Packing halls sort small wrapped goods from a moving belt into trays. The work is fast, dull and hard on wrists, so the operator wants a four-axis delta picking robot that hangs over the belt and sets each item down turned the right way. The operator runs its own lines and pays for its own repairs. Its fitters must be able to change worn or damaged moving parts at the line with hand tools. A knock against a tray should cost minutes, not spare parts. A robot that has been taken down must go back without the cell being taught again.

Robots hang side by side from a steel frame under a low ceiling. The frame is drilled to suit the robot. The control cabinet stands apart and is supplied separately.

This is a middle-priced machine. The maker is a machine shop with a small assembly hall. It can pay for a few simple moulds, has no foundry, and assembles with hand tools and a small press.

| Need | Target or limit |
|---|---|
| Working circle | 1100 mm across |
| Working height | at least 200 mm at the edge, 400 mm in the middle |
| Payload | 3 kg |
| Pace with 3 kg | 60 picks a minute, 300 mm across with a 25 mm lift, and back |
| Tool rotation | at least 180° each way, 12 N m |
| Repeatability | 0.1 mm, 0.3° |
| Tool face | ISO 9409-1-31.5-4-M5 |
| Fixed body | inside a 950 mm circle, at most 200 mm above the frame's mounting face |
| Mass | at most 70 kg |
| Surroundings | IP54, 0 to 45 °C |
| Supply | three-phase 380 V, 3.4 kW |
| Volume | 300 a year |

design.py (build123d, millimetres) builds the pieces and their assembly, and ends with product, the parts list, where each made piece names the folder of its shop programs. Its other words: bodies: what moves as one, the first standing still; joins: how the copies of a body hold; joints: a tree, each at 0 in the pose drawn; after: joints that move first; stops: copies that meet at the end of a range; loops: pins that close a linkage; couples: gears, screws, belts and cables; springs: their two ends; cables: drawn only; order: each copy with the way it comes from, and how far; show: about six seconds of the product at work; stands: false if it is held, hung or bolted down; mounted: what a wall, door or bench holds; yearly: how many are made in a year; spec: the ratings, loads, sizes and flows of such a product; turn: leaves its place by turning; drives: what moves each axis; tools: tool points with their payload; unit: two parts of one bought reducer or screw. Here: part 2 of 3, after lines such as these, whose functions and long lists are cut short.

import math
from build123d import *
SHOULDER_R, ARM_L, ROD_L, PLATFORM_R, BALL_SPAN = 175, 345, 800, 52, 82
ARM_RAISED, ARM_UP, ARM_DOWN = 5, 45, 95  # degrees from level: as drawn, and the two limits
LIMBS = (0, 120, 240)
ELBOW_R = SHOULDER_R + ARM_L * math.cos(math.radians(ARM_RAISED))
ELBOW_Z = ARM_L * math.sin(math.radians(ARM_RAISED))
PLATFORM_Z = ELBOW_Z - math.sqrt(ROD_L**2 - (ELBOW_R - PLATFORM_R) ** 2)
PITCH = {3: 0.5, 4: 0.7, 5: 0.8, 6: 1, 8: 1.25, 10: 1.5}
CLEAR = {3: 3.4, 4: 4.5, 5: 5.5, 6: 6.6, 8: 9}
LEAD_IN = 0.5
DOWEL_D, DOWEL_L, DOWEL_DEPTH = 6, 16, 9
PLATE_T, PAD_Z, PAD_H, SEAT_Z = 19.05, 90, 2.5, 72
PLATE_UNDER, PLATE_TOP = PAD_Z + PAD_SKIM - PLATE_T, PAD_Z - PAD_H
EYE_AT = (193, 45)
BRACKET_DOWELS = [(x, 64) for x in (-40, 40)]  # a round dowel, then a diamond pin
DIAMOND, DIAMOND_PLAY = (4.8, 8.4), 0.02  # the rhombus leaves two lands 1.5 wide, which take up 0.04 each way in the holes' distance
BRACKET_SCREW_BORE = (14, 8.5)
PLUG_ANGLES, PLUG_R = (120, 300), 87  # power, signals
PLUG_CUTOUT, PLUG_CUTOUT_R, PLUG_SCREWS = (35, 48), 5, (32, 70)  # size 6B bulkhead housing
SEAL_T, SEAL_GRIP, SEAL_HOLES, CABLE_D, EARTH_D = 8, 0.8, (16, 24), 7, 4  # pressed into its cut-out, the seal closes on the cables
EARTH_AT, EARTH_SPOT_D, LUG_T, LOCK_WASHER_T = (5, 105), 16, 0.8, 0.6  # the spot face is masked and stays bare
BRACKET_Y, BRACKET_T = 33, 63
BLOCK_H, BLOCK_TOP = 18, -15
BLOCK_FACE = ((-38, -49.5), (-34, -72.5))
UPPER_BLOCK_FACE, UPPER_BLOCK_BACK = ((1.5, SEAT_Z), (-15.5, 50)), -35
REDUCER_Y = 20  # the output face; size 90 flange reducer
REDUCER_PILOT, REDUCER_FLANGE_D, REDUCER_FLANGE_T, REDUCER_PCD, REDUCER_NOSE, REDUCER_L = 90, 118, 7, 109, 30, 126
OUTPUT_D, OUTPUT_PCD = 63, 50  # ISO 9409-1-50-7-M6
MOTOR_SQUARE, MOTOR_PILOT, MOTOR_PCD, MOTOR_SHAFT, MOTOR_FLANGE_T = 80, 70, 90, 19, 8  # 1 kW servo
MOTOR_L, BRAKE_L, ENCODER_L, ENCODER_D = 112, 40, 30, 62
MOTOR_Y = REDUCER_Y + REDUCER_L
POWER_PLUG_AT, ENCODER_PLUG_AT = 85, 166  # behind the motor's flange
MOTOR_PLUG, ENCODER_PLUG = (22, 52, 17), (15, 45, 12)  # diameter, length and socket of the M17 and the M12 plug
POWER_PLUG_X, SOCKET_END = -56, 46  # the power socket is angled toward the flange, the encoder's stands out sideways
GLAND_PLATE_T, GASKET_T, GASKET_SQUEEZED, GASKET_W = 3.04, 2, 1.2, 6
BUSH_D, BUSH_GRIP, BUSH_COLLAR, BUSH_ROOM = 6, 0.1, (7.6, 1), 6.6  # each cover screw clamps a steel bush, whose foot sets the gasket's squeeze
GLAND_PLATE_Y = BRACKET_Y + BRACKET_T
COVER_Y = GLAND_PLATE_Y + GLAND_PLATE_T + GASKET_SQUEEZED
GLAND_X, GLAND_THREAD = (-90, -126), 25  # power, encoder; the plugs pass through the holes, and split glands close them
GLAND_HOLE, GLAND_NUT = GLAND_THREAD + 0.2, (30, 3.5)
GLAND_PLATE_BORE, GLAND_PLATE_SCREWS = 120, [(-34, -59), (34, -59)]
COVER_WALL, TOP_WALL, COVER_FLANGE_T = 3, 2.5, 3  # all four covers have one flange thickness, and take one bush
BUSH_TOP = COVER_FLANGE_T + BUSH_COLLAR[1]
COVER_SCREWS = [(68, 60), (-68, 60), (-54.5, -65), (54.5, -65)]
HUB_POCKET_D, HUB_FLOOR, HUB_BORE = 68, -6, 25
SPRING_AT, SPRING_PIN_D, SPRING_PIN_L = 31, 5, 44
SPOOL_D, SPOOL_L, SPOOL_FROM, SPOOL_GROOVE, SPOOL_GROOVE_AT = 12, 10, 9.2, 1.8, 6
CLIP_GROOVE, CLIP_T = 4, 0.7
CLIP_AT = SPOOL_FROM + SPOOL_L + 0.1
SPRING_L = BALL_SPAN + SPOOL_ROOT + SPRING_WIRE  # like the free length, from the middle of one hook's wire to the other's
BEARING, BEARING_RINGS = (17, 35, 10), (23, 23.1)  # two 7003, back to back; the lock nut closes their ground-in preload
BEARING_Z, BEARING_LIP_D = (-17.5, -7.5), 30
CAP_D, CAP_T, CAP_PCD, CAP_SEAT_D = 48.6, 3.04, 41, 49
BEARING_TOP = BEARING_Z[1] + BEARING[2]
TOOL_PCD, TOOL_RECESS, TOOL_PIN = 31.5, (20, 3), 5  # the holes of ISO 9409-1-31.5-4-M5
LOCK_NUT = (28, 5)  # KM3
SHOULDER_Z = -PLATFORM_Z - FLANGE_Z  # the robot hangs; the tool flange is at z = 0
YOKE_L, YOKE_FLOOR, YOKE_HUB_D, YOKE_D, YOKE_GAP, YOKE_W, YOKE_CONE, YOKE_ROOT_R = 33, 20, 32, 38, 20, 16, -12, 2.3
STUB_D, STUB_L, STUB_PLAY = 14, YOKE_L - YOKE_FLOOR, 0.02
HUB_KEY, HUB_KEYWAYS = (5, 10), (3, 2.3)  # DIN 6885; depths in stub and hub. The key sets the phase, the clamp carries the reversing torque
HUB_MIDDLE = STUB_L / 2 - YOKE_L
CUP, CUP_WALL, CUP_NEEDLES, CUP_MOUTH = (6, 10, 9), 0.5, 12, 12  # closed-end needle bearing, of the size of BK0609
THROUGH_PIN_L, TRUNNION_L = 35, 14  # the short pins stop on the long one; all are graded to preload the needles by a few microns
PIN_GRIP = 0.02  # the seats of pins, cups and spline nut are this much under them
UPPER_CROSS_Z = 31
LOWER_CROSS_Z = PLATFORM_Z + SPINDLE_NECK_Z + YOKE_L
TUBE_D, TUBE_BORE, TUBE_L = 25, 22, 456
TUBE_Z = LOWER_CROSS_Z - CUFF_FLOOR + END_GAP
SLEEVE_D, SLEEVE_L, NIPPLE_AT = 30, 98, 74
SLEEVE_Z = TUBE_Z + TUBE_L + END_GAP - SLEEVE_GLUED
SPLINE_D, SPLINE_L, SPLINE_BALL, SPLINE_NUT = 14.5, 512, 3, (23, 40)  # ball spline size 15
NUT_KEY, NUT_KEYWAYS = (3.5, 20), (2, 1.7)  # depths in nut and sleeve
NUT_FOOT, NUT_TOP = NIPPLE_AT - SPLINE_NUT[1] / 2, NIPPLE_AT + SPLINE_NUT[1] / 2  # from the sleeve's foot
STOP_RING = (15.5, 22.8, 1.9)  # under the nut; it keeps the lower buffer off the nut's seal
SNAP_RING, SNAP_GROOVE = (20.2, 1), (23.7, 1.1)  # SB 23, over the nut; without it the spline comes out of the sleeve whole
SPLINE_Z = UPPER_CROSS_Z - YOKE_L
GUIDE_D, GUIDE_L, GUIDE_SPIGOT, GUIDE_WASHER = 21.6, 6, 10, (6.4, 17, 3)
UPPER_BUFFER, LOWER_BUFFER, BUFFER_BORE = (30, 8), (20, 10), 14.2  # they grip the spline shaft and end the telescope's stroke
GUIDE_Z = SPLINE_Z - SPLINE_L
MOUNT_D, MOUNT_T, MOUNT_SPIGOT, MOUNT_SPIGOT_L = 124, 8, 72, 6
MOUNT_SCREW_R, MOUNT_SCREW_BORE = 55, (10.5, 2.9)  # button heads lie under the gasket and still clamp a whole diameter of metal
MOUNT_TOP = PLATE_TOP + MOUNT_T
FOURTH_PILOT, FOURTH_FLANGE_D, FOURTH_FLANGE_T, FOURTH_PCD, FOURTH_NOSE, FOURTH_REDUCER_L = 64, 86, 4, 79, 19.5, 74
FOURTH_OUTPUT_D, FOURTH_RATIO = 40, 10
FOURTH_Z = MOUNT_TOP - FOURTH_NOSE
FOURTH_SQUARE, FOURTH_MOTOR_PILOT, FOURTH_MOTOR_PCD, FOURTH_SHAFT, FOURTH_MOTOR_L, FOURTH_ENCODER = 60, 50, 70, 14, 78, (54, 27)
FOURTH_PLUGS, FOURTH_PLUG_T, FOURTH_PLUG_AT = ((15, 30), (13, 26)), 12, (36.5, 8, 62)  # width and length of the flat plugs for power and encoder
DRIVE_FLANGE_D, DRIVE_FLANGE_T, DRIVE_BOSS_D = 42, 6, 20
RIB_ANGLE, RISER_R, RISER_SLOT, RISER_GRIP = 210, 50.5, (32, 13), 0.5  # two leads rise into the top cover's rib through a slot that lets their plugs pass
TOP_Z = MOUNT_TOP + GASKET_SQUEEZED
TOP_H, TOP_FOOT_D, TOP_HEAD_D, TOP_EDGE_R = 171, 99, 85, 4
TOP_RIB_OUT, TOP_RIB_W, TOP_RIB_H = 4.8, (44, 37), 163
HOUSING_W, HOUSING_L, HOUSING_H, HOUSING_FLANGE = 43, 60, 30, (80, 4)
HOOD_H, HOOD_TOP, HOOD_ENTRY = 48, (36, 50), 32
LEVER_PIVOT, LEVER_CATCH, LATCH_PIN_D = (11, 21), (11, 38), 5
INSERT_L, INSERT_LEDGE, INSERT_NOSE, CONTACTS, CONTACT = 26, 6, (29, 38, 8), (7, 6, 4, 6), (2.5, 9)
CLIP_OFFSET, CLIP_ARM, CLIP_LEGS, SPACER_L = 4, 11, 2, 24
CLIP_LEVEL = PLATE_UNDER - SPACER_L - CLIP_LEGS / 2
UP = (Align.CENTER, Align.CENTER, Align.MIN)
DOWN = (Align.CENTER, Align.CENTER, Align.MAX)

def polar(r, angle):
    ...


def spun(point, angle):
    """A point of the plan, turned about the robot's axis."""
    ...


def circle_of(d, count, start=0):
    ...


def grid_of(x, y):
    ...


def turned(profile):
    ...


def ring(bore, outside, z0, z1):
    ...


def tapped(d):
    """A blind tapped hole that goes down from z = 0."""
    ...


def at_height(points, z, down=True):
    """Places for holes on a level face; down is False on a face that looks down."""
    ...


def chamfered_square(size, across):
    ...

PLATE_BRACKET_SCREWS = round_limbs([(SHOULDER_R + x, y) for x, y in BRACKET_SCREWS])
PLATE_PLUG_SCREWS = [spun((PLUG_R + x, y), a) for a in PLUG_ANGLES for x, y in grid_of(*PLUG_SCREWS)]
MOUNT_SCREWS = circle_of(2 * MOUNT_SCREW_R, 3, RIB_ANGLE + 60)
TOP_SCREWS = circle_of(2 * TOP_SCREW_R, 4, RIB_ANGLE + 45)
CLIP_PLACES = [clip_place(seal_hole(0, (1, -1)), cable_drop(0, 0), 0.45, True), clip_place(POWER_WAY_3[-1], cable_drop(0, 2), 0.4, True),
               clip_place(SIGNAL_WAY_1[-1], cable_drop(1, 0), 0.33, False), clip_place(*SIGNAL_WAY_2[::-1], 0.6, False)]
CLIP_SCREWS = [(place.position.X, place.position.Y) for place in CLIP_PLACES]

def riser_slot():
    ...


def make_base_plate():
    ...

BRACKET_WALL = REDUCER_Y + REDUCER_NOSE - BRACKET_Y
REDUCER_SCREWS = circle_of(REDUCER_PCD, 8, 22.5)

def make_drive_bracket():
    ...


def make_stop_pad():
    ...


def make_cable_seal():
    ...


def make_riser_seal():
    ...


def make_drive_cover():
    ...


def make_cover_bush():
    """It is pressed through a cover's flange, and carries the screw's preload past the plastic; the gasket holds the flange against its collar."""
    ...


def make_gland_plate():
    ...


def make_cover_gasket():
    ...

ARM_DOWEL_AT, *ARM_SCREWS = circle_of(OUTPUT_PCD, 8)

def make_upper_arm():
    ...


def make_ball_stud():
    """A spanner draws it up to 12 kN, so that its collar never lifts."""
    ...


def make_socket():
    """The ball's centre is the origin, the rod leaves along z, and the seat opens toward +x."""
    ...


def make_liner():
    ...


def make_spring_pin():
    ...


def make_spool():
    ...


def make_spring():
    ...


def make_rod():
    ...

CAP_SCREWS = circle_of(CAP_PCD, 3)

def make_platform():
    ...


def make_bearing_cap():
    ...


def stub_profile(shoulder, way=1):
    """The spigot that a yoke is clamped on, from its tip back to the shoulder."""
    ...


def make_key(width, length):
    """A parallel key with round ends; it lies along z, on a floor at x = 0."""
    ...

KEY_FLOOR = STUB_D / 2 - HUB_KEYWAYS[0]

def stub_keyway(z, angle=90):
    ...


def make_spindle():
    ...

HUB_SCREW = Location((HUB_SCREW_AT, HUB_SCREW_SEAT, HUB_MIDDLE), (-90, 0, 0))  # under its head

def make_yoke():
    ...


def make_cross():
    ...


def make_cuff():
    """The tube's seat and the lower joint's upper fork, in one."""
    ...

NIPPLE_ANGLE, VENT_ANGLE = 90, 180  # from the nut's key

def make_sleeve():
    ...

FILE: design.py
def ball_rows(z0, z1, angle):
    """The spline's two rows of balls; whichever way round the shaft goes in, the forks stay in phase."""
    with BuildPart() as rows:
        with Locations((0, 0, z0)):
            with PolarLocations(SPLINE_D / 2, 2, angle):
                Cylinder(SPLINE_BALL / 2, z1 - z0, align=UP)
    return rows.part


def make_spline_shaft():
    """Its shoulder is the origin. It is bought with its ends machined."""
    outer, spigot, foot = SPLINE_D / 2, GUIDE_SPIGOT / 2, GUIDE_L - SPLINE_L
    with BuildPart() as shaft:
        add(turned([(0, STUB_L), *stub_profile(0), (outer, 0), (outer, foot), (spigot, foot), (spigot, LEAD_IN - SPLINE_L), (spigot - LEAD_IN, -SPLINE_L), (0, -SPLINE_L)]))
        add(ball_rows(foot, 0, 90), mode=Mode.SUBTRACT)
        add(stub_keyway(STUB_L / 2, 0), mode=Mode.SUBTRACT)
        with Locations(*at_height([(0, 0)], -SPLINE_L, False)):
            add(tapped(6), mode=Mode.SUBTRACT)
    return shaft.part


NUT_KEY_FLOOR = SPLINE_NUT[0] / 2 - NUT_KEYWAYS[0]


def make_spline_nut():
    """Its middle is the origin."""
    outer, bore, end = SPLINE_NUT[0] / 2, SPLINE_D / 2 + 0.25, SPLINE_NUT[1] / 2
    with BuildPart() as nut:
        add(turned([(bore, -end), (outer - LEAD_IN, -end), (outer, LEAD_IN - end), (outer, end), (bore, end)]))
        add(ball_rows(-end, end, 0))
        with Locations((NUT_KEY_FLOOR, 0, 0)):
            add(make_key(*NUT_KEY), mode=Mode.SUBTRACT)
        with Locations(Rot(0, 0, NIPPLE_ANGLE) * Rot(0, 90, 0)):  # grease way
            Cylinder(1, SLEEVE_D, align=UP, mode=Mode.SUBTRACT)
    return nut.part


def stop_ring_outline():
    with BuildSketch() as outline:
        Circle(STOP_RING[1] / 2)
        Circle(STOP_RING[0] / 2, mode=Mode.SUBTRACT)
    return outline.sketch


def make_stop_ring():
    with BuildPart() as stop:
        extrude(stop_ring_outline(), amount=STOP_RING[2])
    return stop.part


GUIDE_BORE, GUIDE_CHAMFER = GUIDE_SPIGOT + 0.1, 0.8


def make_guide():
    outer, bore = GUIDE_D / 2, GUIDE_BORE / 2
    return turned([(bore, 0), (outer - GUIDE_CHAMFER, 0), (outer, GUIDE_CHAMFER), (outer, GUIDE_L - GUIDE_CHAMFER), (outer - GUIDE_CHAMFER, GUIDE_L), (bore, GUIDE_L)])


def make_guide_washer():
    return ring(*GUIDE_WASHER[:2], 0, GUIDE_WASHER[2])  # DIN 7349


def make_buffer(d, length):
    return ring(BUFFER_BORE, d, 0, length)


def make_central_tube():
    return ring(TUBE_BORE, TUBE_D, 0, TUBE_L)


# ---------------------------------------------------------------- fourth drive and top cover
DRIVE_NECK = UPPER_CROSS_Z + YOKE_L - FOURTH_Z
DRIVE_SCREWS = circle_of(TOOL_PCD, 4, 45)
FOURTH_SCREWS = circle_of(FOURTH_PCD, 4, RIB_ANGLE)


def drive_stub_profile():
    """From the stub's tip to the flange's face."""
    boss, flange = DRIVE_BOSS_D / 2, DRIVE_FLANGE_D / 2
    return [*stub_profile(DRIVE_NECK, -1), (boss, DRIVE_NECK), (boss, -DRIVE_FLANGE_T), (flange - LEAD_IN, -DRIVE_FLANGE_T), (flange, LEAD_IN - DRIVE_FLANGE_T), (flange, 0)]


def drive_pilot_profile():
    pilot, height = (TOOL_RECESS[0] - STUB_PLAY) / 2, TOOL_RECESS[1] - 0.5
    return [(pilot - LEAD_IN, height), (pilot, height - LEAD_IN), (pilot, 0)]


def make_drive_stub():
    profile, pilot = drive_stub_profile(), drive_pilot_profile()
    with BuildPart() as stub:
        add(turned([(0, profile[0][1]), *profile, *pilot[::-1], (0, pilot[0][1])]))
        with Locations(*DRIVE_SCREWS):
            Cylinder(CLEAR[5] / 2, DRIVE_FLANGE_T, align=DOWN, mode=Mode.SUBTRACT)
        add(stub_keyway(DRIVE_NECK - STUB_L / 2), mode=Mode.SUBTRACT)
    return stub.part


def mount_profile():
    """From the spigot's end to the top face."""
    spigot, outer = (MOUNT_SPIGOT - 0.05) / 2, MOUNT_D / 2
    return [(spigot - LEAD_IN, -MOUNT_SPIGOT_L), (spigot, LEAD_IN - MOUNT_SPIGOT_L), (spigot, 0), (outer, 0), (outer, MOUNT_T)]


def make_fourth_mount():
    bore = FOURTH_PILOT / 2
    with BuildPart() as mount:
        add(turned([(bore, -MOUNT_SPIGOT_L), *mount_profile(), (bore + LEAD_IN, MOUNT_T), (bore, MOUNT_T - LEAD_IN)]))
        for d, points in ((4, FOURTH_SCREWS + TOP_SCREWS), (CLEAR[5], MOUNT_SCREWS)):
            with Locations(*points):
                Cylinder(d / 2, MOUNT_T, align=UP, mode=Mode.SUBTRACT)
        extrude(riser_slot(), amount=MOUNT_T, mode=Mode.SUBTRACT)
        chamfer(mount.edges(Select.LAST).group_by(Axis.Z)[-1], LEAD_IN)  # the leads lean on this edge
        with Locations(*at_height(MOUNT_SCREWS, MOUNT_T)):
            Cylinder(MOUNT_SCREW_BORE[0] / 2, MOUNT_SCREW_BORE[1], align=DOWN, mode=Mode.SUBTRACT)
    return mount.part


def top_body(inset=0):
    """The top cover's outside, with its rib toward +x; with its wall as inset, the room in it."""
    radius = lambda z: (TOP_FOOT_D + (TOP_HEAD_D - TOP_FOOT_D) * z / TOP_H) / 2 - inset
    high = TOP_RIB_H - inset
    with BuildPart() as rib:
        Cone(radius(0) + TOP_RIB_OUT, radius(high) + TOP_RIB_OUT, high, align=UP, rotation=(0, 0, 180))
        fillet(rib.edges().sort_by(Axis.Z)[-1], TOP_EDGE_R - inset)
        with BuildSketch(Plane.YZ) as band:
            foot, head = (w / 2 - inset for w in TOP_RIB_W)
            Polygon((-foot, 0), (foot, 0), (head, high + 1), (-head, high + 1), align=None)
            fillet(band.vertices().group_by(Axis.Y)[-1], 2 * TOP_EDGE_R - inset)
        extrude(amount=TOP_FOOT_D, mode=Mode.INTERSECT)
    with BuildPart() as body:
        Cone(radius(0), radius(TOP_H - inset), TOP_H - inset, align=UP, rotation=(0, 0, 180))
        fillet(body.edges().sort_by(Axis.Z)[-1], TOP_EDGE_R - inset)
        add(rib.part)
    return body.part


TOP_FLANGE_HOLES = [spun(p, -RIB_ANGLE) for p in TOP_SCREWS]


def make_top_cover():
    with BuildPart() as cover:
        add(top_body())
        Cylinder(MOUNT_D / 2, COVER_FLANGE_T, align=UP)
        add(top_body(TOP_WALL), mode=Mode.SUBTRACT)
        with Locations(*TOP_FLANGE_HOLES):
            Cylinder(BUSH_D / 2, COVER_FLANGE_T, align=UP, mode=Mode.SUBTRACT)
    return cover.part


def top_gasket_outline():
    inner = TOP_FOOT_D / 2 - TOP_WALL
    with BuildSketch() as opening:
        Rectangle(MOUNT_D, TOP_RIB_W[0] - 2 * TOP_WALL, align=(Align.MIN, Align.CENTER))  # under the rib, where the cables rise
        Circle(inner + TOP_RIB_OUT, mode=Mode.INTERSECT)
        Circle(inner)
    with BuildSketch() as outline:
        Circle(MOUNT_D / 2)
        add(opening.sketch, mode=Mode.SUBTRACT)
        with Locations(*TOP_FLANGE_HOLES):
            Circle(BUSH_ROOM / 2, mode=Mode.SUBTRACT)
    return outline.sketch


def make_top_gasket():
    with BuildPart() as gasket:
        extrude(top_gasket_outline(), amount=GASKET_T)
    return gasket.part


# ---------------------------------------------------------------- bought drives: the output looks toward +z
MOTOR_SCREWS = circle_of(MOTOR_PCD, 4, 45)
FOURTH_MOTOR_SCREWS = circle_of(FOURTH_MOTOR_PCD, 4, 45)
UNIT_GAP = 0.1  # between the fixed and the turning parts of a unit
UNIT_THREAD, PLUG_DEPTH = 14, 10
COLLET, FOURTH_COLLET, COLLET_SLIT = (4, 14.5, 5, -113), (3, 10, 3.5, -62), 1.5  # screw size, its distance from the axis, its head's from the slit, its z


def plain_holes(d, depth, points, z, down=True):
    with BuildPart() as holes:
        with Locations(*at_height(points, z, down)):
            Cylinder(d / 2, depth, align=DOWN)
    return holes.part


def planet_carrier(profile, z, width, sun, planet):
    with BuildPart() as carrier:
        add(turned(profile))
        with Locations((0, 0, z)):
            with PolarLocations((sun + planet) / 2 + UNIT_GAP, 3):
                Cylinder(planet / 2 + 1, width + 1, mode=Mode.SUBTRACT)
                Cylinder(planet / 2, width)
                Cylinder(planet / 6, width + 2)
    return carrier.part


def make_reducer_housing():
    pilot, flange, back = REDUCER_PILOT / 2 - 0.01, REDUCER_FLANGE_D / 2, -REDUCER_NOSE - REDUCER_FLANGE_T
    with BuildPart() as housing:
        add(turned([(0, -7), (pilot - 1, -7), (pilot, -8), (pilot, -REDUCER_NOSE), (flange, -REDUCER_NOSE), (flange, back), (47.5, back), (47.5, -92), (0, -92)]))
        with BuildSketch(Plane.XY.offset(-92)):  # motor adapter
            add(chamfered_square(MOTOR_SQUARE + 4, 102))
        extrude(amount=92 - REDUCER_L)
        add(turned([(0, -7), (40, -7), (40, -26), (37, -26), (37, -52), (40, -52), (40, -62), (37, -62), (37, -66), (9.2, -66), (9.2, -92), (24, -92), (24, 4 - REDUCER_L),
                    (MOTOR_PILOT / 2, 4 - REDUCER_L), (MOTOR_PILOT / 2, -REDUCER_L), (0, -REDUCER_L)]), mode=Mode.SUBTRACT)
        add(plain_holes(CLEAR[5], REDUCER_FLANGE_T, REDUCER_SCREWS, -REDUCER_NOSE), mode=Mode.SUBTRACT)
        add(plain_holes(5, UNIT_THREAD, MOTOR_SCREWS, -REDUCER_L, False), mode=Mode.SUBTRACT)
        add(collet_port(COLLET), mode=Mode.SUBTRACT)
    return housing.part


def make_reducer_output():
    face = OUTPUT_D / 2 - 0.01
    with BuildPart() as output:
        add(planet_carrier([(0, -6), (15.75, -6), (15.75, 0), (face - LEAD_IN, 0), (face, -LEAD_IN), (face, -16), (30, -16), (30, -64), (9.2, -64), (9.2, -28), (0, -28)], -39, 18, 18, 27.6))
        add(plain_holes(6, UNIT_THREAD, ARM_SCREWS, 0), mode=Mode.SUBTRACT)
        add(plain_holes(DOWEL_D, DOWEL_DEPTH, [ARM_DOWEL_AT], 0), mode=Mode.SUBTRACT)
    return output.part


def collet_place(collet):
    """Under the head of a collet's screw, which is reached from -y."""
    _, x, seat, z = collet
    return Location((x, -seat, z), (90, 0, 0))


def collet_port(collet):
    """The room of the screw's head and the way of its key."""
    with BuildPart() as port:
        with Locations(collet_place(collet)):
            Cylinder(collet[0], REDUCER_PILOT, align=UP)
    return port.part


def sun_shaft(profile, collet):
    """A sun shaft with the slit collet that grips the motor's shaft."""
    d, x, seat, z = collet
    with BuildPart() as shaft:
        add(turned(profile))
        with Locations((0, 0, z + 2 * d)):
            Box(2 * x, COLLET_SLIT, 5 * d, align=(Align.MIN, Align.CENTER, Align.MAX), mode=Mode.SUBTRACT)
        add(collet_port(collet), mode=Mode.SUBTRACT)
        with Locations(collet_place(collet)):
            Cylinder(CLEAR[d] / 2, seat, align=DOWN, mode=Mode.SUBTRACT)
            Cylinder(d / 2, 2 * x, align=DOWN, mode=Mode.SUBTRACT)
    return shaft.part


def make_reducer_input():
    return sun_shaft([(0, -30), (9, -30), (9, -93), (20, -93), (20, 6 - REDUCER_L), (MOTOR_SHAFT / 2, 6 - REDUCER_L), (MOTOR_SHAFT / 2, -95), (0, -95)], COLLET)


def make_reducer_bearing():
    with BuildPart() as bearing:
        add(ring(60 + UNIT_GAP, 80, -10, 0))
        for z in (-10, -1.5):
            add(ring(66, 74, z, z + 1.5), mode=Mode.SUBTRACT)
    return bearing.part


def make_reducer_seal():
    lip, case = OUTPUT_D / 2 - 0.4, 40.3  # both are drawn into what they press on
    return turned([(lip, 0), (case, 0), (case, -7), (38, -7), (38, -2), (34, -2), (34, -6), (lip, -6)])


def servo_case(square, pilot, length, shaft, screws, bore):
    """Flange, stator housing and bearing shields of a servo motor; the corners are cut back for the screws."""
    with BuildPart() as case:
        with BuildSketch():
            add(chamfered_square(square, 1.28 * square))
        extrude(amount=-length)
        with Locations(*at_height(screws, -MOTOR_FLANGE_T)):
            Box(12, 12, length, align=DOWN, mode=Mode.SUBTRACT)
        Cylinder(pilot / 2 - 0.01, 3, align=UP)
        add(turned([(0, 3), (shaft / 2 + 1, 3), (shaft / 2 + 1, -4), (bore / 2, -4), (bore / 2, -length), (0, -length)]), mode=Mode.SUBTRACT)
        add(ring(bore - 1, 0.82 * square, -24, -16), mode=Mode.SUBTRACT)  # room for the winding heads
        add(ring(bore - 1, 0.82 * square, 12 - length, 20 - length), mode=Mode.SUBTRACT)
    return case.part


def servo_rotor(shaft, out, length, magnets, tail):
    seat = shaft / 2 + 0.5
    return turned([(0, out), (shaft / 2 - LEAD_IN, out), (shaft / 2, out - LEAD_IN), (shaft / 2, 0), (seat, 0), (seat, -24), (magnets / 2, -24), (magnets / 2, 20 - length), (seat, 20 - length),
                   (seat, -length), *tail])


def make_arm_servo():
    with BuildPart() as servo:
        add(servo_case(MOTOR_SQUARE, MOTOR_PILOT, MOTOR_L, MOTOR_SHAFT, MOTOR_SCREWS, 42))
        add(plain_holes(CLEAR[5], MOTOR_FLANGE_T, MOTOR_SCREWS, 0), mode=Mode.SUBTRACT)
        d, _, socket = MOTOR_PLUG
        with Locations((POWER_PLUG_X - d / 2, 0, -POWER_PLUG_AT)):  # angled socket for power and brake
            Box(d / 2 - POWER_PLUG_X - MOTOR_SQUARE / 2, d, d, align=(Align.MIN, Align.CENTER, Align.MAX))
        with Locations((POWER_PLUG_X, 0, -POWER_PLUG_AT)):
            Cylinder(socket / 2, PLUG_DEPTH, align=UP)
    return servo.part


def make_arm_rotor():
    """Shaft, magnets, brake disc and encoder disc."""
    brake, code = -MOTOR_L - 12, -MOTOR_L - BRAKE_L - 8
    return servo_rotor(MOTOR_SHAFT, 30, MOTOR_L, 41, [(7, -MOTOR_L), (7, brake + 4), (28, brake + 4), (28, brake), (7, brake), (7, code + 2), (20, code + 2), (20, code), (0, code)])


def make_arm_servo_bearing():
    return ring(MOTOR_SHAFT + 1 + UNIT_GAP, 42, -12, 0)


def make_arm_brake():
    with BuildPart() as brake:
        with BuildSketch():
            add(chamfered_square(MOTOR_SQUARE, 1.28 * MOTOR_SQUARE))
        extrude(amount=-BRAKE_L)
        with Locations(*MOTOR_SCREWS):
            Box(12, 12, BRAKE_L, align=DOWN, mode=Mode.SUBTRACT)
        add(turned([(0, 0), (12, 0), (12, -7.8), (30, -7.8), (30, -12.2), (9, -12.2), (9, -BRAKE_L), (0, -BRAKE_L)]), mode=Mode.SUBTRACT)
        add(ring(34, 54, -32, -17), mode=Mode.SUBTRACT)  # room of the release coil
    return brake.part


def encoder_cap(d, length):
    """The cap, with the read head's board behind the disc."""
    return turned([(d / 2 - 3, 0), (d / 2, 0), (d / 2, 3 - length), (d / 2 - 3, -length), (0, -length), (0, 3 - length), (d / 2 - 3, 3 - length), (d / 2 - 3, -12), (3, -12), (3, -10.4), (d / 2 - 3, -10.4)])


def make_arm_encoder():
    with BuildPart() as encoder:
        add(encoder_cap(ENCODER_D, ENCODER_L))
        with Locations(Location((2.5 - ENCODER_D / 2, 0, MOTOR_L + BRAKE_L - ENCODER_PLUG_AT), (0, -90, 0))):
            Box(20, 20, SOCKET_END + 2.5 - ENCODER_D / 2, align=UP)
            Cylinder(ENCODER_PLUG[2] / 2, SOCKET_END + PLUG_DEPTH + 2.5 - ENCODER_D / 2, align=UP)
    return encoder.part


def make_fourth_reducer_housing():
    pilot, flange, back = FOURTH_PILOT / 2 - 0.01, FOURTH_FLANGE_D / 2, -FOURTH_NOSE - FOURTH_FLANGE_T
    with BuildPart() as housing:
        add(turned([(0, -3), (pilot - 1, -3), (pilot, -4), (pilot, -FOURTH_NOSE), (flange, -FOURTH_NOSE), (flange, back), (35, back), (35, -48), (0, -48)]))
        with BuildSketch(Plane.XY.offset(-48)):
            add(chamfered_square(FOURTH_SQUARE, 1.28 * FOURTH_SQUARE))
        extrude(amount=48 - FOURTH_REDUCER_L)
        inner = FOURTH_OUTPUT_D / 2 + UNIT_GAP
        add(turned([(0, -3), (inner, -3), (inner, -16), (28, -16), (28, -36), (inner, -36), (inner, -44), (3, -44), (3, -47), (16, -47), (16, 4 - FOURTH_REDUCER_L),
                    (FOURTH_MOTOR_PILOT / 2, 4 - FOURTH_REDUCER_L), (FOURTH_MOTOR_PILOT / 2, -FOURTH_REDUCER_L), (0, -FOURTH_REDUCER_L)]), mode=Mode.SUBTRACT)
        add(plain_holes(CLEAR[4], FOURTH_FLANGE_T, circle_of(FOURTH_PCD, 4), -FOURTH_NOSE), mode=Mode.SUBTRACT)
        add(plain_holes(4, UNIT_THREAD, FOURTH_MOTOR_SCREWS, -FOURTH_REDUCER_L, False), mode=Mode.SUBTRACT)
        add(collet_port(FOURTH_COLLET), mode=Mode.SUBTRACT)
    return housing.part


def make_fourth_reducer_output():
    face, (recess, depth) = FOURTH_OUTPUT_D / 2, TOOL_RECESS
    with BuildPart() as output:
        add(planet_carrier([(0, -depth), (recess / 2, -depth), (recess / 2, 0), (face, 0), (face, -43), (3, -43), (3, -18), (0, -18)], -26, 12, 5.6, 24.6))
        add(plain_holes(5, 10, DRIVE_SCREWS, 0), mode=Mode.SUBTRACT)
    return output.part


def make_fourth_reducer_input():
    return sun_shaft([(0, -20), (2.8, -20), (2.8, -48), (14, -48), (14, 6 - FOURTH_REDUCER_L), (FOURTH_SHAFT / 2, 6 - FOURTH_REDUCER_L), (FOURTH_SHAFT / 2, -50), (0, -50)], FOURTH_COLLET)


def flat_socket(width):
    with BuildPart() as socket:
        Box(FOURTH_PLUG_T - 4, width - 4, PLUG_DEPTH, align=UP)
    return socket.part


def make_fourth_servo():
    x, y, z = FOURTH_PLUG_AT
    with BuildPart() as servo:
        add(servo_case(FOURTH_SQUARE, FOURTH_MOTOR_PILOT, FOURTH_MOTOR_L, FOURTH_SHAFT, FOURTH_MOTOR_SCREWS, 32))
        for z0, z1 in ((-14, -4), (-FOURTH_MOTOR_L, 10 - FOURTH_MOTOR_L)):  # its two bearings
            add(ring(FOURTH_SHAFT + 1 + UNIT_GAP, 32, z0, z1))
        add(plain_holes(CLEAR[4], MOTOR_FLANGE_T, FOURTH_MOTOR_SCREWS, 0), mode=Mode.SUBTRACT)
        with Locations((FOURTH_SQUARE / 2, 0, -z)):  # sockets for power and encoder
            Box(FOURTH_PLUG_T, 4 * y, 10, align=(Align.MIN, Align.CENTER, Align.MAX))
        for s, (width, _) in zip((1, -1), FOURTH_PLUGS):
            with Locations((x, s * y, -z)):
                add(flat_socket(width))
    return servo.part


def make_fourth_rotor():
    code = -FOURTH_MOTOR_L - 8
    return servo_rotor(FOURTH_SHAFT, 23, FOURTH_MOTOR_L, 31, [(5, -FOURTH_MOTOR_L), (5, code + 2), (18, code + 2), (18, code), (0, code)])


def make_fourth_encoder():
    return encoder_cap(*FOURTH_ENCODER)


def make_round_plug(d, length, socket):
    return turned([(socket / 2, 0), (d / 2, 0), (d / 2, 0.75 * length), (CABLE_D / 2 + 1.2, length), (0, length), (0, PLUG_DEPTH), (socket / 2, PLUG_DEPTH)])


def make_flat_plug(width, length):
    with BuildPart() as plug:
        with BuildSketch():
            RectangleRounded(FOURTH_PLUG_T, width, 1.5)
        extrude(amount=0.75 * length)
        Cylinder(CABLE_D / 2 + 1.2, length, align=UP)
        add(flat_socket(width - 2 * PIN_GRIP), mode=Mode.SUBTRACT)
    return plug.part


# ---------------------------------------------------------------- connectors: x radial, z up from the plate
def latch_pins(y, z):
    with BuildPart() as pins:
        with Locations(*[Location((s * (HOUSING_W / 2 - 2), t * y, z), (0, s * 90, 0)) for s in (-1, 1) for t in (-1, 1)]):
            Cylinder(LATCH_PIN_D / 2, 4.5, align=UP)
            with Locations((0, 0, 4.1)):
                Cylinder(LATCH_PIN_D / 2 + 1.5, 0.8, align=UP)
    return pins.part


def insert_room(depth):
    """Down from the seam between housing and hood: the insert's flange lies on a ledge at each end."""
    with BuildPart() as room:
        Box(*PLUG_CUTOUT, INSERT_LEDGE, align=DOWN)
        Box(PLUG_CUTOUT[0], PLUG_CUTOUT[1] - 5, depth, align=DOWN)
    return room.part


def make_connector_housing():
    with BuildPart() as housing:
        with BuildSketch():
            RectangleRounded(HOUSING_W, HOUSING_FLANGE[0], 4)
            with Locations(*grid_of(*PLUG_SCREWS)):
                Circle(CLEAR[4] / 2, mode=Mode.SUBTRACT)
        extrude(amount=HOUSING_FLANGE[1])
        with BuildSketch():
            RectangleRounded(HOUSING_W, HOUSING_L, 4)
        extrude(amount=HOUSING_H)
        with Locations((0, 0, HOUSING_H)):
            add(insert_room(HOUSING_H), mode=Mode.SUBTRACT)
        add(latch_pins(*LEVER_PIVOT))
    return housing.part


def insert_body():
    """A contact carrier, down from the seam between housing and hood; the leads are crimped on at its back."""
    with BuildPart() as body:
        Box(PLUG_CUTOUT[0] - 2, PLUG_CUTOUT[1] - 6, INSERT_L, align=DOWN)
        with Locations((0, 0, -INSERT_LEDGE)):
            Box(*PLUG_CUTOUT, 3, align=UP)
    return body.part


def make_connector_insert():
    """The insert with the sockets."""
    with BuildPart() as insert:
        add(insert_body())
        Box(*INSERT_NOSE, align=UP)
        with Locations((0, 0, INSERT_NOSE[2])):
            with GridLocations(*CONTACTS):
                Hole(CONTACT[0] / 2, CONTACT[1] + 1)
    return insert.part


def make_pin_insert():
    width, length, depth = INSERT_NOSE
    with BuildPart() as insert:
        add(insert_body())
        Box(width + 0.4, length + 0.4, depth, align=DOWN, mode=Mode.SUBTRACT)
        with Locations((0, 0, -depth)):
            with GridLocations(*CONTACTS):
                Cylinder(CONTACT[0] / 2, CONTACT[1], align=UP)
    return insert.part


def make_connector_hood():
    top = HOUSING_H + HOOD_H
    with BuildPart() as hood:
        for size, z in (((HOUSING_W, HOUSING_L), HOUSING_H), ((HOUSING_W, HOUSING_L), HOUSING_H + 12), (HOOD_TOP, top)):
            with BuildSketch(Plane.XY.offset(z)):
                RectangleRounded(*size, 4)
        loft(ruled=True)
        with Locations((0, 0, top)):  # boss of the cable entry
            Cylinder(HOOD_ENTRY / 2 + 3.5, 14, align=DOWN)
            Cylinder(HOOD_ENTRY / 2, 14, align=DOWN, mode=Mode.SUBTRACT)
        with Locations((0, 0, HOUSING_H)):
            add(insert_room(HOOD_H - 14), rotation=(180, 0, 0), mode=Mode.SUBTRACT)
        add(latch_pins(*LEVER_CATCH))
    return hood.part


def make_connector_lever():
    (pivot_y, pivot_z), (catch_y, catch_z), end = LEVER_PIVOT, LEVER_CATCH, HOUSING_L / 2
    with BuildPart() as lever:
        with BuildSketch(Plane.YZ) as cheek:
            Polygon((pivot_y - 4, pivot_z - 6), (pivot_y + 6, pivot_z - 6), (end + 6, 28), (end + 6, 37), (end - 6, 37), (catch_y + 4, catch_z + 6), (catch_y - 4, catch_z + 6), align=None)
            fillet(cheek.vertices(), 3)
            with Locations((catch_y / 2, catch_z)):  # it hooks over the hood's pins
                SlotCenterToCenter(catch_y, LATCH_PIN_D + 0.06, mode=Mode.SUBTRACT)
            with Locations(LEVER_PIVOT):  # and is clipped onto the housing's
                Circle(LATCH_PIN_D / 2 + 0.03, mode=Mode.SUBTRACT)
                Rectangle(pivot_y, LATCH_PIN_D - 0.6, align=(Align.MAX, Align.CENTER), mode=Mode.SUBTRACT)
        extrude(amount=HOUSING_W / 2 + 2, both=True)
        Box(HOUSING_W + 1, HOUSING_L + 4, 4 * HOUSING_H, mode=Mode.SUBTRACT)
        with Locations((0, end + 2.5, 36)):  # thumb grip
            Box(30, 10, 3, align=(Align.CENTER, Align.MIN, Align.MIN))
    return lever.part


def make_hood_grommet():
    return turned([(0, -6), (HOOD_ENTRY / 2, -6), (HOOD_ENTRY / 2, 0), (HOOD_ENTRY / 2 + 2, 0), (HOOD_ENTRY / 2 + 2, 1), (7, 1), (7, -4), (0, -4)])


# ---------------------------------------------------------------- standard parts
def hexagon(flats, z0, z1):
    with BuildPart() as nut:
        with BuildSketch(Plane.XY.offset(z0)):
            RegularPolygon(flats / 2, 6, major_radius=False)
        extrude(amount=z1 - z0)
    return nut.part


def make_gland(d, flats, height, cable):
    with BuildPart() as gland:
        add(turned([(0, -8), (d / 2, -8), (d / 2, 0), (0.44 * flats, 0), (0.44 * flats, 0.9 * height), (0.36 * flats, height), (0, height)]))
        add(hexagon(flats, 0, 0.25 * height))
        add(hexagon(flats, 0.55 * height, 0.82 * height))
        Cylinder(cable / 2, 4 * height, mode=Mode.SUBTRACT)
    return gland.part


def make_gland_nut():
    with BuildPart() as nut:
        add(hexagon(GLAND_NUT[0], 0, GLAND_NUT[1]))
        Hole(GLAND_THREAD / 2)
    return nut.part


def make_lifting_eye():
    with BuildPart() as eye:  # DIN 580 M10
        add(turned([(0, -17), (4.1, -17), (5, -16.1), (5, 0), (12.5, 0), (12.5, 3.6), (4, 8), (0, 8)]))
        with Locations(Location((0, 0, 22.5), (90, 0, 0))):
            Torus(17.5, 4.5)
    return eye.part


def socket_screw(profile, key, depth):
    top = max(z for _, z, *_ in profile)
    with BuildPart() as screw:
        add(turned(profile))
        add(hexagon(key, top - depth, top), mode=Mode.SUBTRACT)
    return screw.part

def make_cap_screw(d, length):
    head, key = {3: (5.5, 2.5), 4: (7, 3), 5: (8.5, 4), 6: (10, 5), 8: (13, 6)}[d]  # ISO 4762
    return socket_screw([(0, -length), (0.4 * d, -length), (d / 2, 0.1 * d - length), (d / 2, 0), (head / 2, 0), (head / 2, 0.9 * d), (head / 2 - 0.1 * d, d), (0, d)], key, 0.55 * d)


def make_button_screw(d, length):
    head, high, key = {3: (5.7, 1.65, 2), 4: (7.6, 2.2, 2.5), 5: (9.5, 2.75, 3), 6: (10.5, 3.3, 4)}[d]  # ISO 7380
    return socket_screw([(0, -length), (0.4 * d, -length), (d / 2, 0.1 * d - length), (d / 2, 0), (head / 2, 0), (head / 2, 0.3), (0.4 * d, high, d), (0, high)], key, 0.6 * high)


def make_seal_plug():
    return turned([(0, -1.5), (EARTH_D / 2 + 1, -1.5), (EARTH_D / 2 + 1, 0), (EARTH_D / 2, 0), (EARTH_D / 2, SEAL_T), (EARTH_D / 2 - 1, SEAL_T + 2), (0, SEAL_T + 2)])


def make_dowel(d, length):
    return turned([(0, 0), (0.4 * d, 0), (d / 2, 0.1 * d), (d / 2, length - 0.1 * d), (0.4 * d, length), (0, length)])


def make_diamond_pin():
    """The round upper half is a press fit, so that it can't turn; the lower half bears on two lands, toward +y and -y."""
    with BuildSketch() as head:
        Polygon(*[polar(DIAMOND[k % 2] / 2, 90 * k) for k in range(4)], align=None)
        Circle((DOWEL_D - DIAMOND_PLAY) / 2, mode=Mode.INTERSECT)
    with BuildPart() as pin:
        add(make_dowel(DOWEL_D + PIN_GRIP, DOWEL_L))
        with BuildSketch():
            Circle(DOWEL_D)
            add(head.sketch, mode=Mode.SUBTRACT)
        extrude(amount=DOWEL_L / 2, mode=Mode.SUBTRACT)
    return pin.part


def make_e_clip():
    with BuildPart() as clip:  # DIN 6799, groove 4
        add(ring(CLIP_GROOVE, 9, 0, CLIP_T))
        Box(9, 3.3, 2 * CLIP_T, align=(Align.MIN, Align.CENTER, Align.CENTER), mode=Mode.SUBTRACT)
    return clip.part


def make_snap_ring():
    with BuildPart() as snap:
        add(ring(SNAP_RING[0], SNAP_GROOVE[0], 0, SNAP_RING[1]))
        Box(SNAP_GROOVE[0], 4, SNAP_RING[1], align=(Align.MAX, Align.CENTER, Align.MIN), mode=Mode.SUBTRACT)
    return snap.part


def make_needle_cup():
    """Its open end is at z = 0."""
    mouth, outer, end = CUP[0] / 2 + 0.3, CUP[1] / 2, CUP[2]
    race, floor = outer - CUP_WALL, end - CUP_WALL
    return turned([(mouth, 0), (outer - 0.4, 0), (outer, 0.4, 0.4), (outer, end - 0.4), (outer - 0.4, end, 0.4), (0, end), (0, floor), (race, floor), (race, CUP_WALL), (mouth, CUP_WALL)])


def make_needles():
    pin, race, room = CUP[0] / 2, CUP[1] / 2 - CUP_WALL, CUP[2] - 2 * CUP_WALL
    with BuildPart() as needles:
        add(ring(2 * pin + 0.9, 2 * race - 0.75, CUP_WALL + 0.1, CUP_WALL + room - 0.1))  # the cage
        with Locations((0, 0, CUP[2] / 2)):
            with PolarLocations((pin + race) / 2, CUP_NEEDLES):
                Cylinder((race - pin) / 2, room - 1.2)
    return needles.part


def make_bearing_inner_ring():
    return ring(BEARING[0], BEARING_RINGS[0], 0, BEARING[2])


def make_bearing_outer_ring():
    inner, outer, width = BEARING_RINGS[1] / 2, BEARING[1] / 2, BEARING[2]
    return turned([(inner, 0.3), (outer - 2, 0.3), (outer - 2, 0), (outer, 0), (outer, width), (outer - 2, width), (outer - 2, width - 0.3), (inner, width - 0.3)])


def make_lock_nut():
    outer, height = LOCK_NUT[0] / 2, LOCK_NUT[1]
    with BuildPart() as nut:
        add(turned([(BEARING[0] / 2, 0), (outer - 2, 0), (outer, 1.2), (outer, height), (BEARING[0] / 2, height)]))
        with PolarLocations(outer, 4):
            Box(4, 4, 2 * height, mode=Mode.SUBTRACT)
    return nut.part


def make_grease_nipple():
    with BuildPart() as nipple:
        add(turned([(0, -3), (2, -3), (2, 2), (1.4, 3), (2.2, 4.5), (1.2, 6.5), (0, 6.5)]))
        add(hexagon(6, 0, 2))
    return nipple.part


def make_cable_clip():
    with BuildPart() as clip:
        with BuildSketch(Plane.XZ):
            with Locations((-CLIP_ARM, CLIP_OFFSET)):
                Circle(CABLE_D / 2 + 1.5)
            with Locations((-CLIP_ARM, 0)):
                Rectangle(CLIP_ARM + 5, CLIP_LEGS, align=(Align.MIN, Align.CENTER))
            with Locations((-CLIP_ARM, CLIP_OFFSET)):
                Circle(CABLE_D / 2, mode=Mode.SUBTRACT)
        extrude(amount=5, both=True)
        Cylinder(5.3 / 2, 2 * CLIP_LEGS, mode=Mode.SUBTRACT)
    return clip.part


def make_clip_spacer():
    return ring(5.3, 8, 0, SPACER_L)


def make_lock_washer():
    with BuildPart() as washer:  # DIN 6798 A, pressed flat
        add(ring(5.3, 10, 0, LOCK_WASHER_T))
        with PolarLocations(5, 12):
            Box(2.4, 0.6, 2 * LOCK_WASHER_T, mode=Mode.SUBTRACT)
    return washer.part


def make_earth_terminal():
    with BuildPart() as terminal:
        with BuildSketch():
            Circle(5)
            Rectangle(10, 4, align=(Align.MAX, Align.CENTER))
            Circle(5.3 / 2, mode=Mode.SUBTRACT)
        extrude(amount=LUG_T)
        with Locations(Location((-8, 0, 2.5), (0, -90, 0))):
            Cylinder(2.5, 10, align=UP)
    return terminal.part


# ---------------------------------------------------------------- places
BASE = Pos(0, 0, SHOULDER_Z)
LIMB = [BASE * Rot(0, 0, a) for a in LIMBS]
FLIP = Rot(180, 0, 0)


def shoulder(y):
    """Places on the three shoulder axes, y from the arms' middle planes."""
    return [limb * Pos(SHOULDER_R, y, 0) * Rot(90, 0, 0) for limb in LIMB]


def rod_end(limb, side, upper):
    """A socket's place: on its ball, looking along the rod, open toward the other rod."""
    elbow, wrist = Vector(ELBOW_R, side * BALL_SPAN / 2, ELBOW_Z), Vector(PLATFORM_R, side * BALL_SPAN / 2, PLATFORM_Z)
    a, b = (elbow, wrist) if upper else (wrist, elbow)
    return limb * Plane(a, (0, -side, 0), b - a).location


ARM = [place * Rot(0, 0, ARM_RAISED) for place in shoulder(0)]
BRACKET, COVER, MOTOR = shoulder(BRACKET_Y), shoulder(COVER_Y), shoulder(MOTOR_Y)
BRACKET_PINS = [limb * Pos(SHOULDER_R + x, y, SEAT_Z - DOWEL_L / 2) for limb in LIMB for x, y in BRACKET_DOWELS]
GLAND_PLATE = shoulder(GLAND_PLATE_Y + GLAND_PLATE_T)
ROD_ENDS = [rod_end(limb, side, upper) for limb in LIMB for side in (-1, 1) for upper in (True, False)]
SPRING_PINS = [end * Pos(0, 0, SPRING_AT) * Rot(90, 0, 0) for end in ROD_ENDS]
PIN_ENDS = [pin * turn for pin in SPRING_PINS for turn in (Location(), FLIP)]
SPRINGS = [PIN_ENDS[8 * k + j] * Pos((BALL_SPAN - SPRING_L) / 2, 0, SPOOL_FROM + SPOOL_GROOVE_AT) * Rot(0, 90, 0) * Rot(0, 0, 90) for k in range(3) for j in range(4)]
PLATFORM = BASE * Pos(0, 0, PLATFORM_Z)
CROSSES = [BASE * Pos(0, 0, z) for z in (UPPER_CROSS_Z, LOWER_CROSS_Z)]
FORKS = [CROSSES[0] * Rot(0, 0, 90) * FLIP, CROSSES[0], CROSSES[1] * FLIP, CROSSES[1] * Rot(0, 0, 90)]  # the two inner ones lie in one plane
YOKES = [FORKS[0], FORKS[1], FORKS[3]]  # the third fork is the cuff's
TRUNNIONS = [fork * Rot(s * 90, 0, 0) for fork in FORKS for s in (-1, 1)]
SLEEVE = BASE * Pos(0, 0, SLEEVE_Z) * Rot(0, 0, -NIPPLE_ANGLE)
GUIDE = BASE * Pos(0, 0, GUIDE_Z)
FOURTH = BASE * Pos(0, 0, FOURTH_Z) * Rot(0, 0, RIB_ANGLE) * FLIP
FOURTH_MOTOR = FOURTH * Pos(0, 0, -FOURTH_REDUCER_L)
TOP = BASE * Pos(0, 0, TOP_Z) * Rot(0, 0, RIB_ANGLE)
COVER_BUSHES = [*[place * hole for place in COVER for hole in at_height(COVER_SCREWS, 0, False)], *[TOP * Pos(*p) for p in TOP_FLANGE_HOLES]]
CONNECTORS = [BASE * Rot(0, 0, a) * Pos(PLUG_R, 0, PLATE_TOP) for a in PLUG_ANGLES]
SEAMS = [place * Pos(0, 0, HOUSING_H) for place in CONNECTORS]
HOOD_TOP_Z = HOUSING_H + HOOD_H
EARTH = BASE * Pos(*EARTH_AT, SEAT_Z) * Rot(0, 0, 35) * FLIP
STOP_FACES = [[Vector(*p, BLOCK_H / 2) for p in face] for face in (BLOCK_FACE, UPPER_BLOCK_FACE)]
STOP_PAD_PLACES = [Plane((a + b) / 2, b - a, (a - b).cross(Vector(0, 0, 1))).location for a, b in STOP_FACES]
SEALS = [place * Pos(0, 0, PLATE_UNDER - PLATE_TOP) for place in CONNECTORS]

if __name__ == "__main__":
    eye, bracket, arm, stud, socket, liner, rod = make_lifting_eye(), make_drive_bracket(), make_upper_arm(), make_ball_stud(), make_socket(), make_liner(), make_rod()
    pin, spool, e_clip, spring, yoke, cross = make_spring_pin(), make_spool(), make_e_clip(), make_spring(), make_yoke(), make_cross()
    cover, cover_bush, gasket, gland_plate, pad, diamond_pin = make_drive_cover(), make_cover_bush(), make_cover_gasket(), make_gland_plate(), make_stop_pad(), make_diamond_pin()
    housing, output, sun, main_bearing, lip_seal = make_reducer_housing(), make_reducer_output(), make_reducer_input(), make_reducer_bearing(), make_reducer_seal()
    servo, rotor, servo_bearing, brake, encoder = make_arm_servo(), make_arm_rotor(), make_arm_servo_bearing(), make_arm_brake(), make_arm_encoder()
    plug, encoder_plug, gland, gland_nut = make_round_plug(*MOTOR_PLUG), make_round_plug(*ENCODER_PLUG), make_gland(GLAND_THREAD, 29, 26, CABLE_D + 0.2), make_gland_nut()
    connector, insert, pin_insert, hood, lever, seal = make_connector_housing(), make_connector_insert(), make_pin_insert(), make_connector_hood(), make_connector_lever(), make_cable_seal()
    dowel, through_pin, trunnion, hub_key = make_dowel(DOWEL_D, DOWEL_L), make_dowel(CUP[0], THROUGH_PIN_L), make_dowel(CUP[0], TRUNNION_L), make_key(*HUB_KEY)
    inner_ring, outer_ring, cup, needles, clip, spacer = make_bearing_inner_ring(), make_bearing_outer_ring(), make_needle_cup(), make_needles(), make_cable_clip(), make_clip_spacer()
    m8x20, m6x25, m5x35, m5x16, m5x12, m5x8 = [make_cap_screw(*size) for size in ((8, 20), (6, 25), (5, 35), (5, 16), (5, 12), (5, 8))]
    m4x16, m4x10 = make_cap_screw(4, 16), make_cap_screw(4, 10)
    button_m5x12, button_m4x12, button_m3x10 = [make_button_screw(*size) for size in ((5, 12), (4, 12), (3, 10))]
    assembly = Compound(children=[
        BASE * make_base_plate(),  # Base plate-1
        *[limb * Pos(*EYE_AT, PLATE_TOP) * eye for limb in LIMB],  # Lifting eye
        *[place * bracket for place in BRACKET],  # Drive bracket
        *[place * dowel for place in BRACKET_PINS[::2]],  # Bracket dowel
        *[place * diamond_pin for place in BRACKET_PINS[1::2]],  # Diamond pin
        *[BASE * Pos(*p, PLATE_TOP - BRACKET_SCREW_BORE[1]) * m8x20 for p in PLATE_BRACKET_SCREWS],  # Bracket screw
        *[place * face * pad for place in BRACKET for face in STOP_PAD_PLACES],  # Stop pad
        *[place * housing for place in shoulder(REDUCER_Y)],  # Reducer housing
        *[place * Pos(0, 0, -REDUCER_Y) * output for place in ARM],  # Reducer output
        *[place * sun for place in shoulder(REDUCER_Y)],  # Reducer input
        *[place * Pos(0, 0, z) * main_bearing for place in shoulder(REDUCER_Y) for z in (-16, -52)],  # Reducer bearing
        *[place * Pos(0, 0, -7.5) * lip_seal for place in shoulder(REDUCER_Y)],  # Reducer seal
        *[place * hole * m5x16 for place in BRACKET for hole in at_height(REDUCER_SCREWS, -BRACKET_WALL - REDUCER_FLANGE_T, False)],  # Reducer screw
        *[place * servo for place in MOTOR],  # Arm servo
        *[place * rotor for place in MOTOR],  # Arm rotor
        *[place * Pos(0, 0, z) * servo_bearing for place in MOTOR for z in (-4, 12 - MOTOR_L)],  # Arm servo bearing
        *[place * Pos(0, 0, -MOTOR_L) * brake for place in MOTOR],  # Arm brake
        *[place * Pos(0, 0, -MOTOR_L - BRAKE_L) * encoder for place in MOTOR],  # Arm encoder
        *[place * hole * m5x16 for place in MOTOR for hole in at_height(MOTOR_SCREWS, -MOTOR_FLANGE_T, False)],  # Motor screw
        *[place * collet_place(COLLET) * m4x16 for place in shoulder(REDUCER_Y)],  # Collet screw
        *[place * Pos(POWER_PLUG_X, 0, -POWER_PLUG_AT) * plug for place in MOTOR],  # Motor plug
        *[place * Pos(-SOCKET_END, 0, -ENCODER_PLUG_AT) * Rot(0, -90, 0) * encoder_plug for place in MOTOR],  # Encoder plug
        *[place * gland_plate for place in GLAND_PLATE],  # Gland plate
        *[place * hole * button_m4x12 for place in GLAND_PLATE for hole in at_height(GLAND_PLATE_SCREWS, 0, False)],  # Gland plate screw
        *[place * Pos(x, 0, GLAND_PLATE_T) * Rot(0, 0, 90) * gland for place in GLAND_PLATE for x in GLAND_X],  # Cover gland
        *[place * Pos(x, 0, 0) * Rot(0, 0, 90) * FLIP * gland_nut for place in GLAND_PLATE for x in GLAND_X],  # Gland nut
        *[place * Pos(0, 0, -GASKET_T) * gasket for place in GLAND_PLATE],  # Cover gasket
        *[place * cover for place in COVER],  # Drive cover
        *[place * cover_bush for place in COVER_BUSHES],  # Cover bush
        *[place * hole * m4x16 for place in COVER for hole in at_height(COVER_SCREWS, -BUSH_TOP, False)],  # Cover screw
        *[place * arm for place in ARM],  # Upper arm
        *[place * Pos(*ARM_DOWEL_AT, -REDUCER_Y - DOWEL_L / 2) * dowel for place in ARM],  # Arm dowel
        *[place * Pos(*p, HUB_FLOOR) * m6x25 for place in ARM for p in ARM_SCREWS],  # Arm screw
        *[end * Rot(0, -90, 0) * stud for end in ROD_ENDS],  # Ball stud
        *[end * socket for end in ROD_ENDS],  # Socket
        *[end * Rot(0, 90, 0) * liner for end in ROD_ENDS],  # Liner
        *[end * rod for end in ROD_ENDS[::2]],  # Rod
        *[place * pin for place in SPRING_PINS],  # Spring pin
        *[place * Pos(0, 0, SPOOL_FROM) * spool for place in PIN_ENDS],  # Spool
        *[place * Pos(0, 0, CLIP_AT + 0.05) * e_clip for place in PIN_ENDS],  # E-clip
        *[place * spring for place in SPRINGS],  # Spring
        PLATFORM * make_platform(),  # Platform-1
        *[PLATFORM * Pos(0, 0, z) * outer_ring for z in BEARING_Z],  # Bearing outer ring
        *[PLATFORM * Pos(0, 0, z) * inner_ring for z in BEARING_Z],  # Bearing inner ring
        PLATFORM * Pos(0, 0, BEARING_TOP) * make_bearing_cap(),  # Bearing cap-1
        *[PLATFORM * Pos(*p, BEARING_TOP + CAP_T) * button_m3x10 for p in CAP_SCREWS],  # Cap screw
        PLATFORM * make_spindle(),  # Spindle-1
        PLATFORM * Pos(0, 0, BEARING_TOP) * make_lock_nut(),  # Lock nut-1
        *[place * yoke for place in YOKES],  # Yoke
        *[place * Pos(KEY_FLOOR, 0, HUB_MIDDLE) * hub_key for place in YOKES],  # Hub key
        *[place * HUB_SCREW * m5x16 for place in YOKES],  # Hub screw
        *[place * cross for place in CROSSES],  # Cross
        *[place * Pos(0, 0, -THROUGH_PIN_L / 2) * through_pin for place in TRUNNIONS[::4]],  # Through pin
        *[place * Pos(0, 0, CUP[0] / 2) * trunnion for place in TRUNNIONS[2:4] + TRUNNIONS[6:]],  # Trunnion
        *[place * Pos(0, 0, YOKE_GAP / 2) * cup for place in TRUNNIONS],  # Needle cup
        *[place * Pos(0, 0, YOKE_GAP / 2) * needles for place in TRUNNIONS],  # Needles
        FORKS[2] * make_cuff(),  # Cuff-1
        BASE * Pos(0, 0, TUBE_Z) * make_central_tube(),  # Central tube-1
        SLEEVE * make_sleeve(),  # Sleeve-1
        SLEEVE * Pos(0, 0, NIPPLE_AT) * make_spline_nut(),  # Spline nut-1
        SLEEVE * Pos(NUT_KEY_FLOOR, 0, NIPPLE_AT) * make_key(*NUT_KEY),  # Nut key-1
        SLEEVE * Pos(0, 0, NUT_FOOT - STOP_RING[2]) * make_stop_ring(),  # Stop ring-1
        SLEEVE * Pos(0, 0, NUT_TOP) * make_snap_ring(),  # Snap ring-1
        SLEEVE * Rot(0, 0, NIPPLE_ANGLE) * Pos(SLEEVE_D / 2, 0, NIPPLE_AT) * Rot(0, 90, 0) * make_grease_nipple(),  # Grease nipple-1
        BASE * Pos(0, 0, SPLINE_Z) * make_spline_shaft(),  # Spline shaft-1
        BASE * Pos(0, 0, SPLINE_Z) * FLIP * make_buffer(*UPPER_BUFFER),  # Upper buffer-1
        GUIDE * Pos(0, 0, GUIDE_L) * make_buffer(*LOWER_BUFFER),  # Lower buffer-1
        GUIDE * make_guide(),  # Guide-1
        GUIDE * FLIP * make_guide_washer(),  # Guide washer-1
        GUIDE * FLIP * Pos(0, 0, GUIDE_WASHER[2]) * make_button_screw(6, 12),  # Guide screw-1
        BASE * Pos(0, 0, FOURTH_Z) * make_drive_stub(),  # Drive stub-1
        *[BASE * hole * m5x12 for hole in at_height(DRIVE_SCREWS, FOURTH_Z - DRIVE_FLANGE_T, False)],  # Stub screw
        BASE * Pos(0, 0, PLATE_TOP) * make_fourth_mount(),  # Fourth mount-1
        *[BASE * Pos(*p, MOUNT_TOP - MOUNT_SCREW_BORE[1]) * button_m5x12 for p in MOUNT_SCREWS],  # Mount screw
        FOURTH * make_fourth_reducer_housing(),  # Fourth reducer housing-1
        BASE * Pos(0, 0, FOURTH_Z) * FLIP * make_fourth_reducer_output(),  # Fourth reducer output-1
        FOURTH * make_fourth_reducer_input(),  # Fourth reducer input-1
        *[BASE * Pos(*p, MOUNT_TOP + FOURTH_FLANGE_T) * m4x10 for p in FOURTH_SCREWS],  # Fourth reducer screw
        FOURTH_MOTOR * make_fourth_servo(),  # Fourth servo-1
        FOURTH_MOTOR * make_fourth_rotor(),  # Fourth rotor-1
        FOURTH_MOTOR * Pos(0, 0, -FOURTH_MOTOR_L) * make_fourth_encoder(),  # Fourth encoder-1
        *[FOURTH_MOTOR * hole * m4x16 for hole in at_height(FOURTH_MOTOR_SCREWS, -MOTOR_FLANGE_T, False)],  # Fourth motor screw
        FOURTH * collet_place(FOURTH_COLLET) * make_cap_screw(3, 10),  # Fourth collet screw-1
        FOURTH_MOTOR * Pos(*FOURTH_PLUG_AT[:2], -FOURTH_PLUG_AT[2]) * make_flat_plug(*FOURTH_PLUGS[0]),  # Fourth plug-1
        FOURTH_MOTOR * Pos(FOURTH_PLUG_AT[0], -FOURTH_PLUG_AT[1], -FOURTH_PLUG_AT[2]) * make_flat_plug(*FOURTH_PLUGS[1]),  # Fourth encoder plug-1
        BASE * Pos(*polar(RISER_R, RIB_ANGLE), PLATE_UNDER) * Rot(0, 0, RIB_ANGLE + 90) * make_riser_seal(),  # Riser seal-1
        TOP * Pos(0, 0, -(GASKET_T + GASKET_SQUEEZED) / 2) * make_top_gasket(),  # Top gasket-1
        TOP * make_top_cover(),  # Top cover-1
        *[BASE * Pos(*p, TOP_Z + BUSH_TOP) * button_m4x12 for p in TOP_SCREWS],  # Top cover screw
        *[place * connector for place in CONNECTORS],  # Connector housing
        *[place * insert for place in (SEAMS[0] * FLIP, SEAMS[1])],  # Connector insert
        *[place * pin_insert for place in (SEAMS[0], SEAMS[1] * FLIP)],  # Pin insert
        *[place * hood for place in CONNECTORS],  # Connector hood
        *[place * Rot(0, 0, a) * lever for place in CONNECTORS for a in (0, 180)],  # Connector lever
        *[BASE * Pos(*p, PLATE_TOP + HOUSING_FLANGE[1]) * m4x10 for p in PLATE_PLUG_SCREWS],  # Connector screw
        CONNECTORS[0] * Pos(0, 0, HOOD_TOP_Z) * make_gland(HOOD_ENTRY, 36, 24, 18),  # Hood gland-1
        CONNECTORS[1] * Pos(0, 0, HOOD_TOP_Z) * make_hood_grommet(),  # Hood grommet-1
        *[place * seal for place in SEALS],  # Cable seal
        SEALS[1] * make_seal_plug(),  # Seal plug-1
        *[BASE * place * clip for place in CLIP_PLACES],  # Cable clip
        *[BASE * Pos(*p, PLATE_UNDER - SPACER_L) * spacer for p in CLIP_SCREWS],  # Clip spacer
        *[BASE * hole * m5x35 for hole in at_height(CLIP_SCREWS, CLIP_LEVEL - CLIP_LEGS / 2, False)],  # Clip screw
        EARTH * make_lock_washer(),  # Earth washer-1
        EARTH * Pos(0, 0, LOCK_WASHER_T) * make_earth_terminal(),  # Earth terminal-1
        EARTH * Pos(0, 0, LUG_T + LOCK_WASHER_T) * m5x8,  # Earth screw-1
    ])


# ---------------------------------------------------------------- product
X, Y, Z = (1, 0, 0), (0, 1, 0), (0, 0, 1)
ABOVE, BELOW = [0, 0, 1], [0, 0, -1]


def at(place, point=(0, 0, 0)):
    return [round(v, 4) for v in (place * Pos(*point)).position]


def way(place, direction, sign=1):
    return [round(sign * (b - a), 6) for a, b in zip(place.position, (place * Pos(*direction)).position)]


def copies(name, count=1, k=0):
    """The k-th set of count copies."""
    return [f"{name}-{k * count + n + 1}" for n in range(count)]


def put(names, direction=None, travel=30):
    names = [names] if isinstance(names, str) else names
    return {"put": names, "from": direction, "travel": travel} if direction else {"put": names}


def thread(d, start, end, male=False, pitch=None):
    return {"male": male, "d": d, "pitch": pitch or PITCH[d], "from": list(start), "to": list(end)}


def threads_at(d, points, z0, z1):
    return [thread(d, (*p, z0), (*p, z1)) for p in points]


def collet_thread(collet):
    d, x, _, z = collet
    return thread(d, (x, COLLET_SLIT / 2, z), (x, 3 * d, z))


def made(name, material, finish, **more):
    return {name: {"folder": name.lower().replace(" ", "_"), "material": material, "finish": finish, **more}}


def bought(name, what, material, finish, grams, **more):
    return {name: {"bought": what, "material": material, "finish": finish, "grams": grams, **more}}
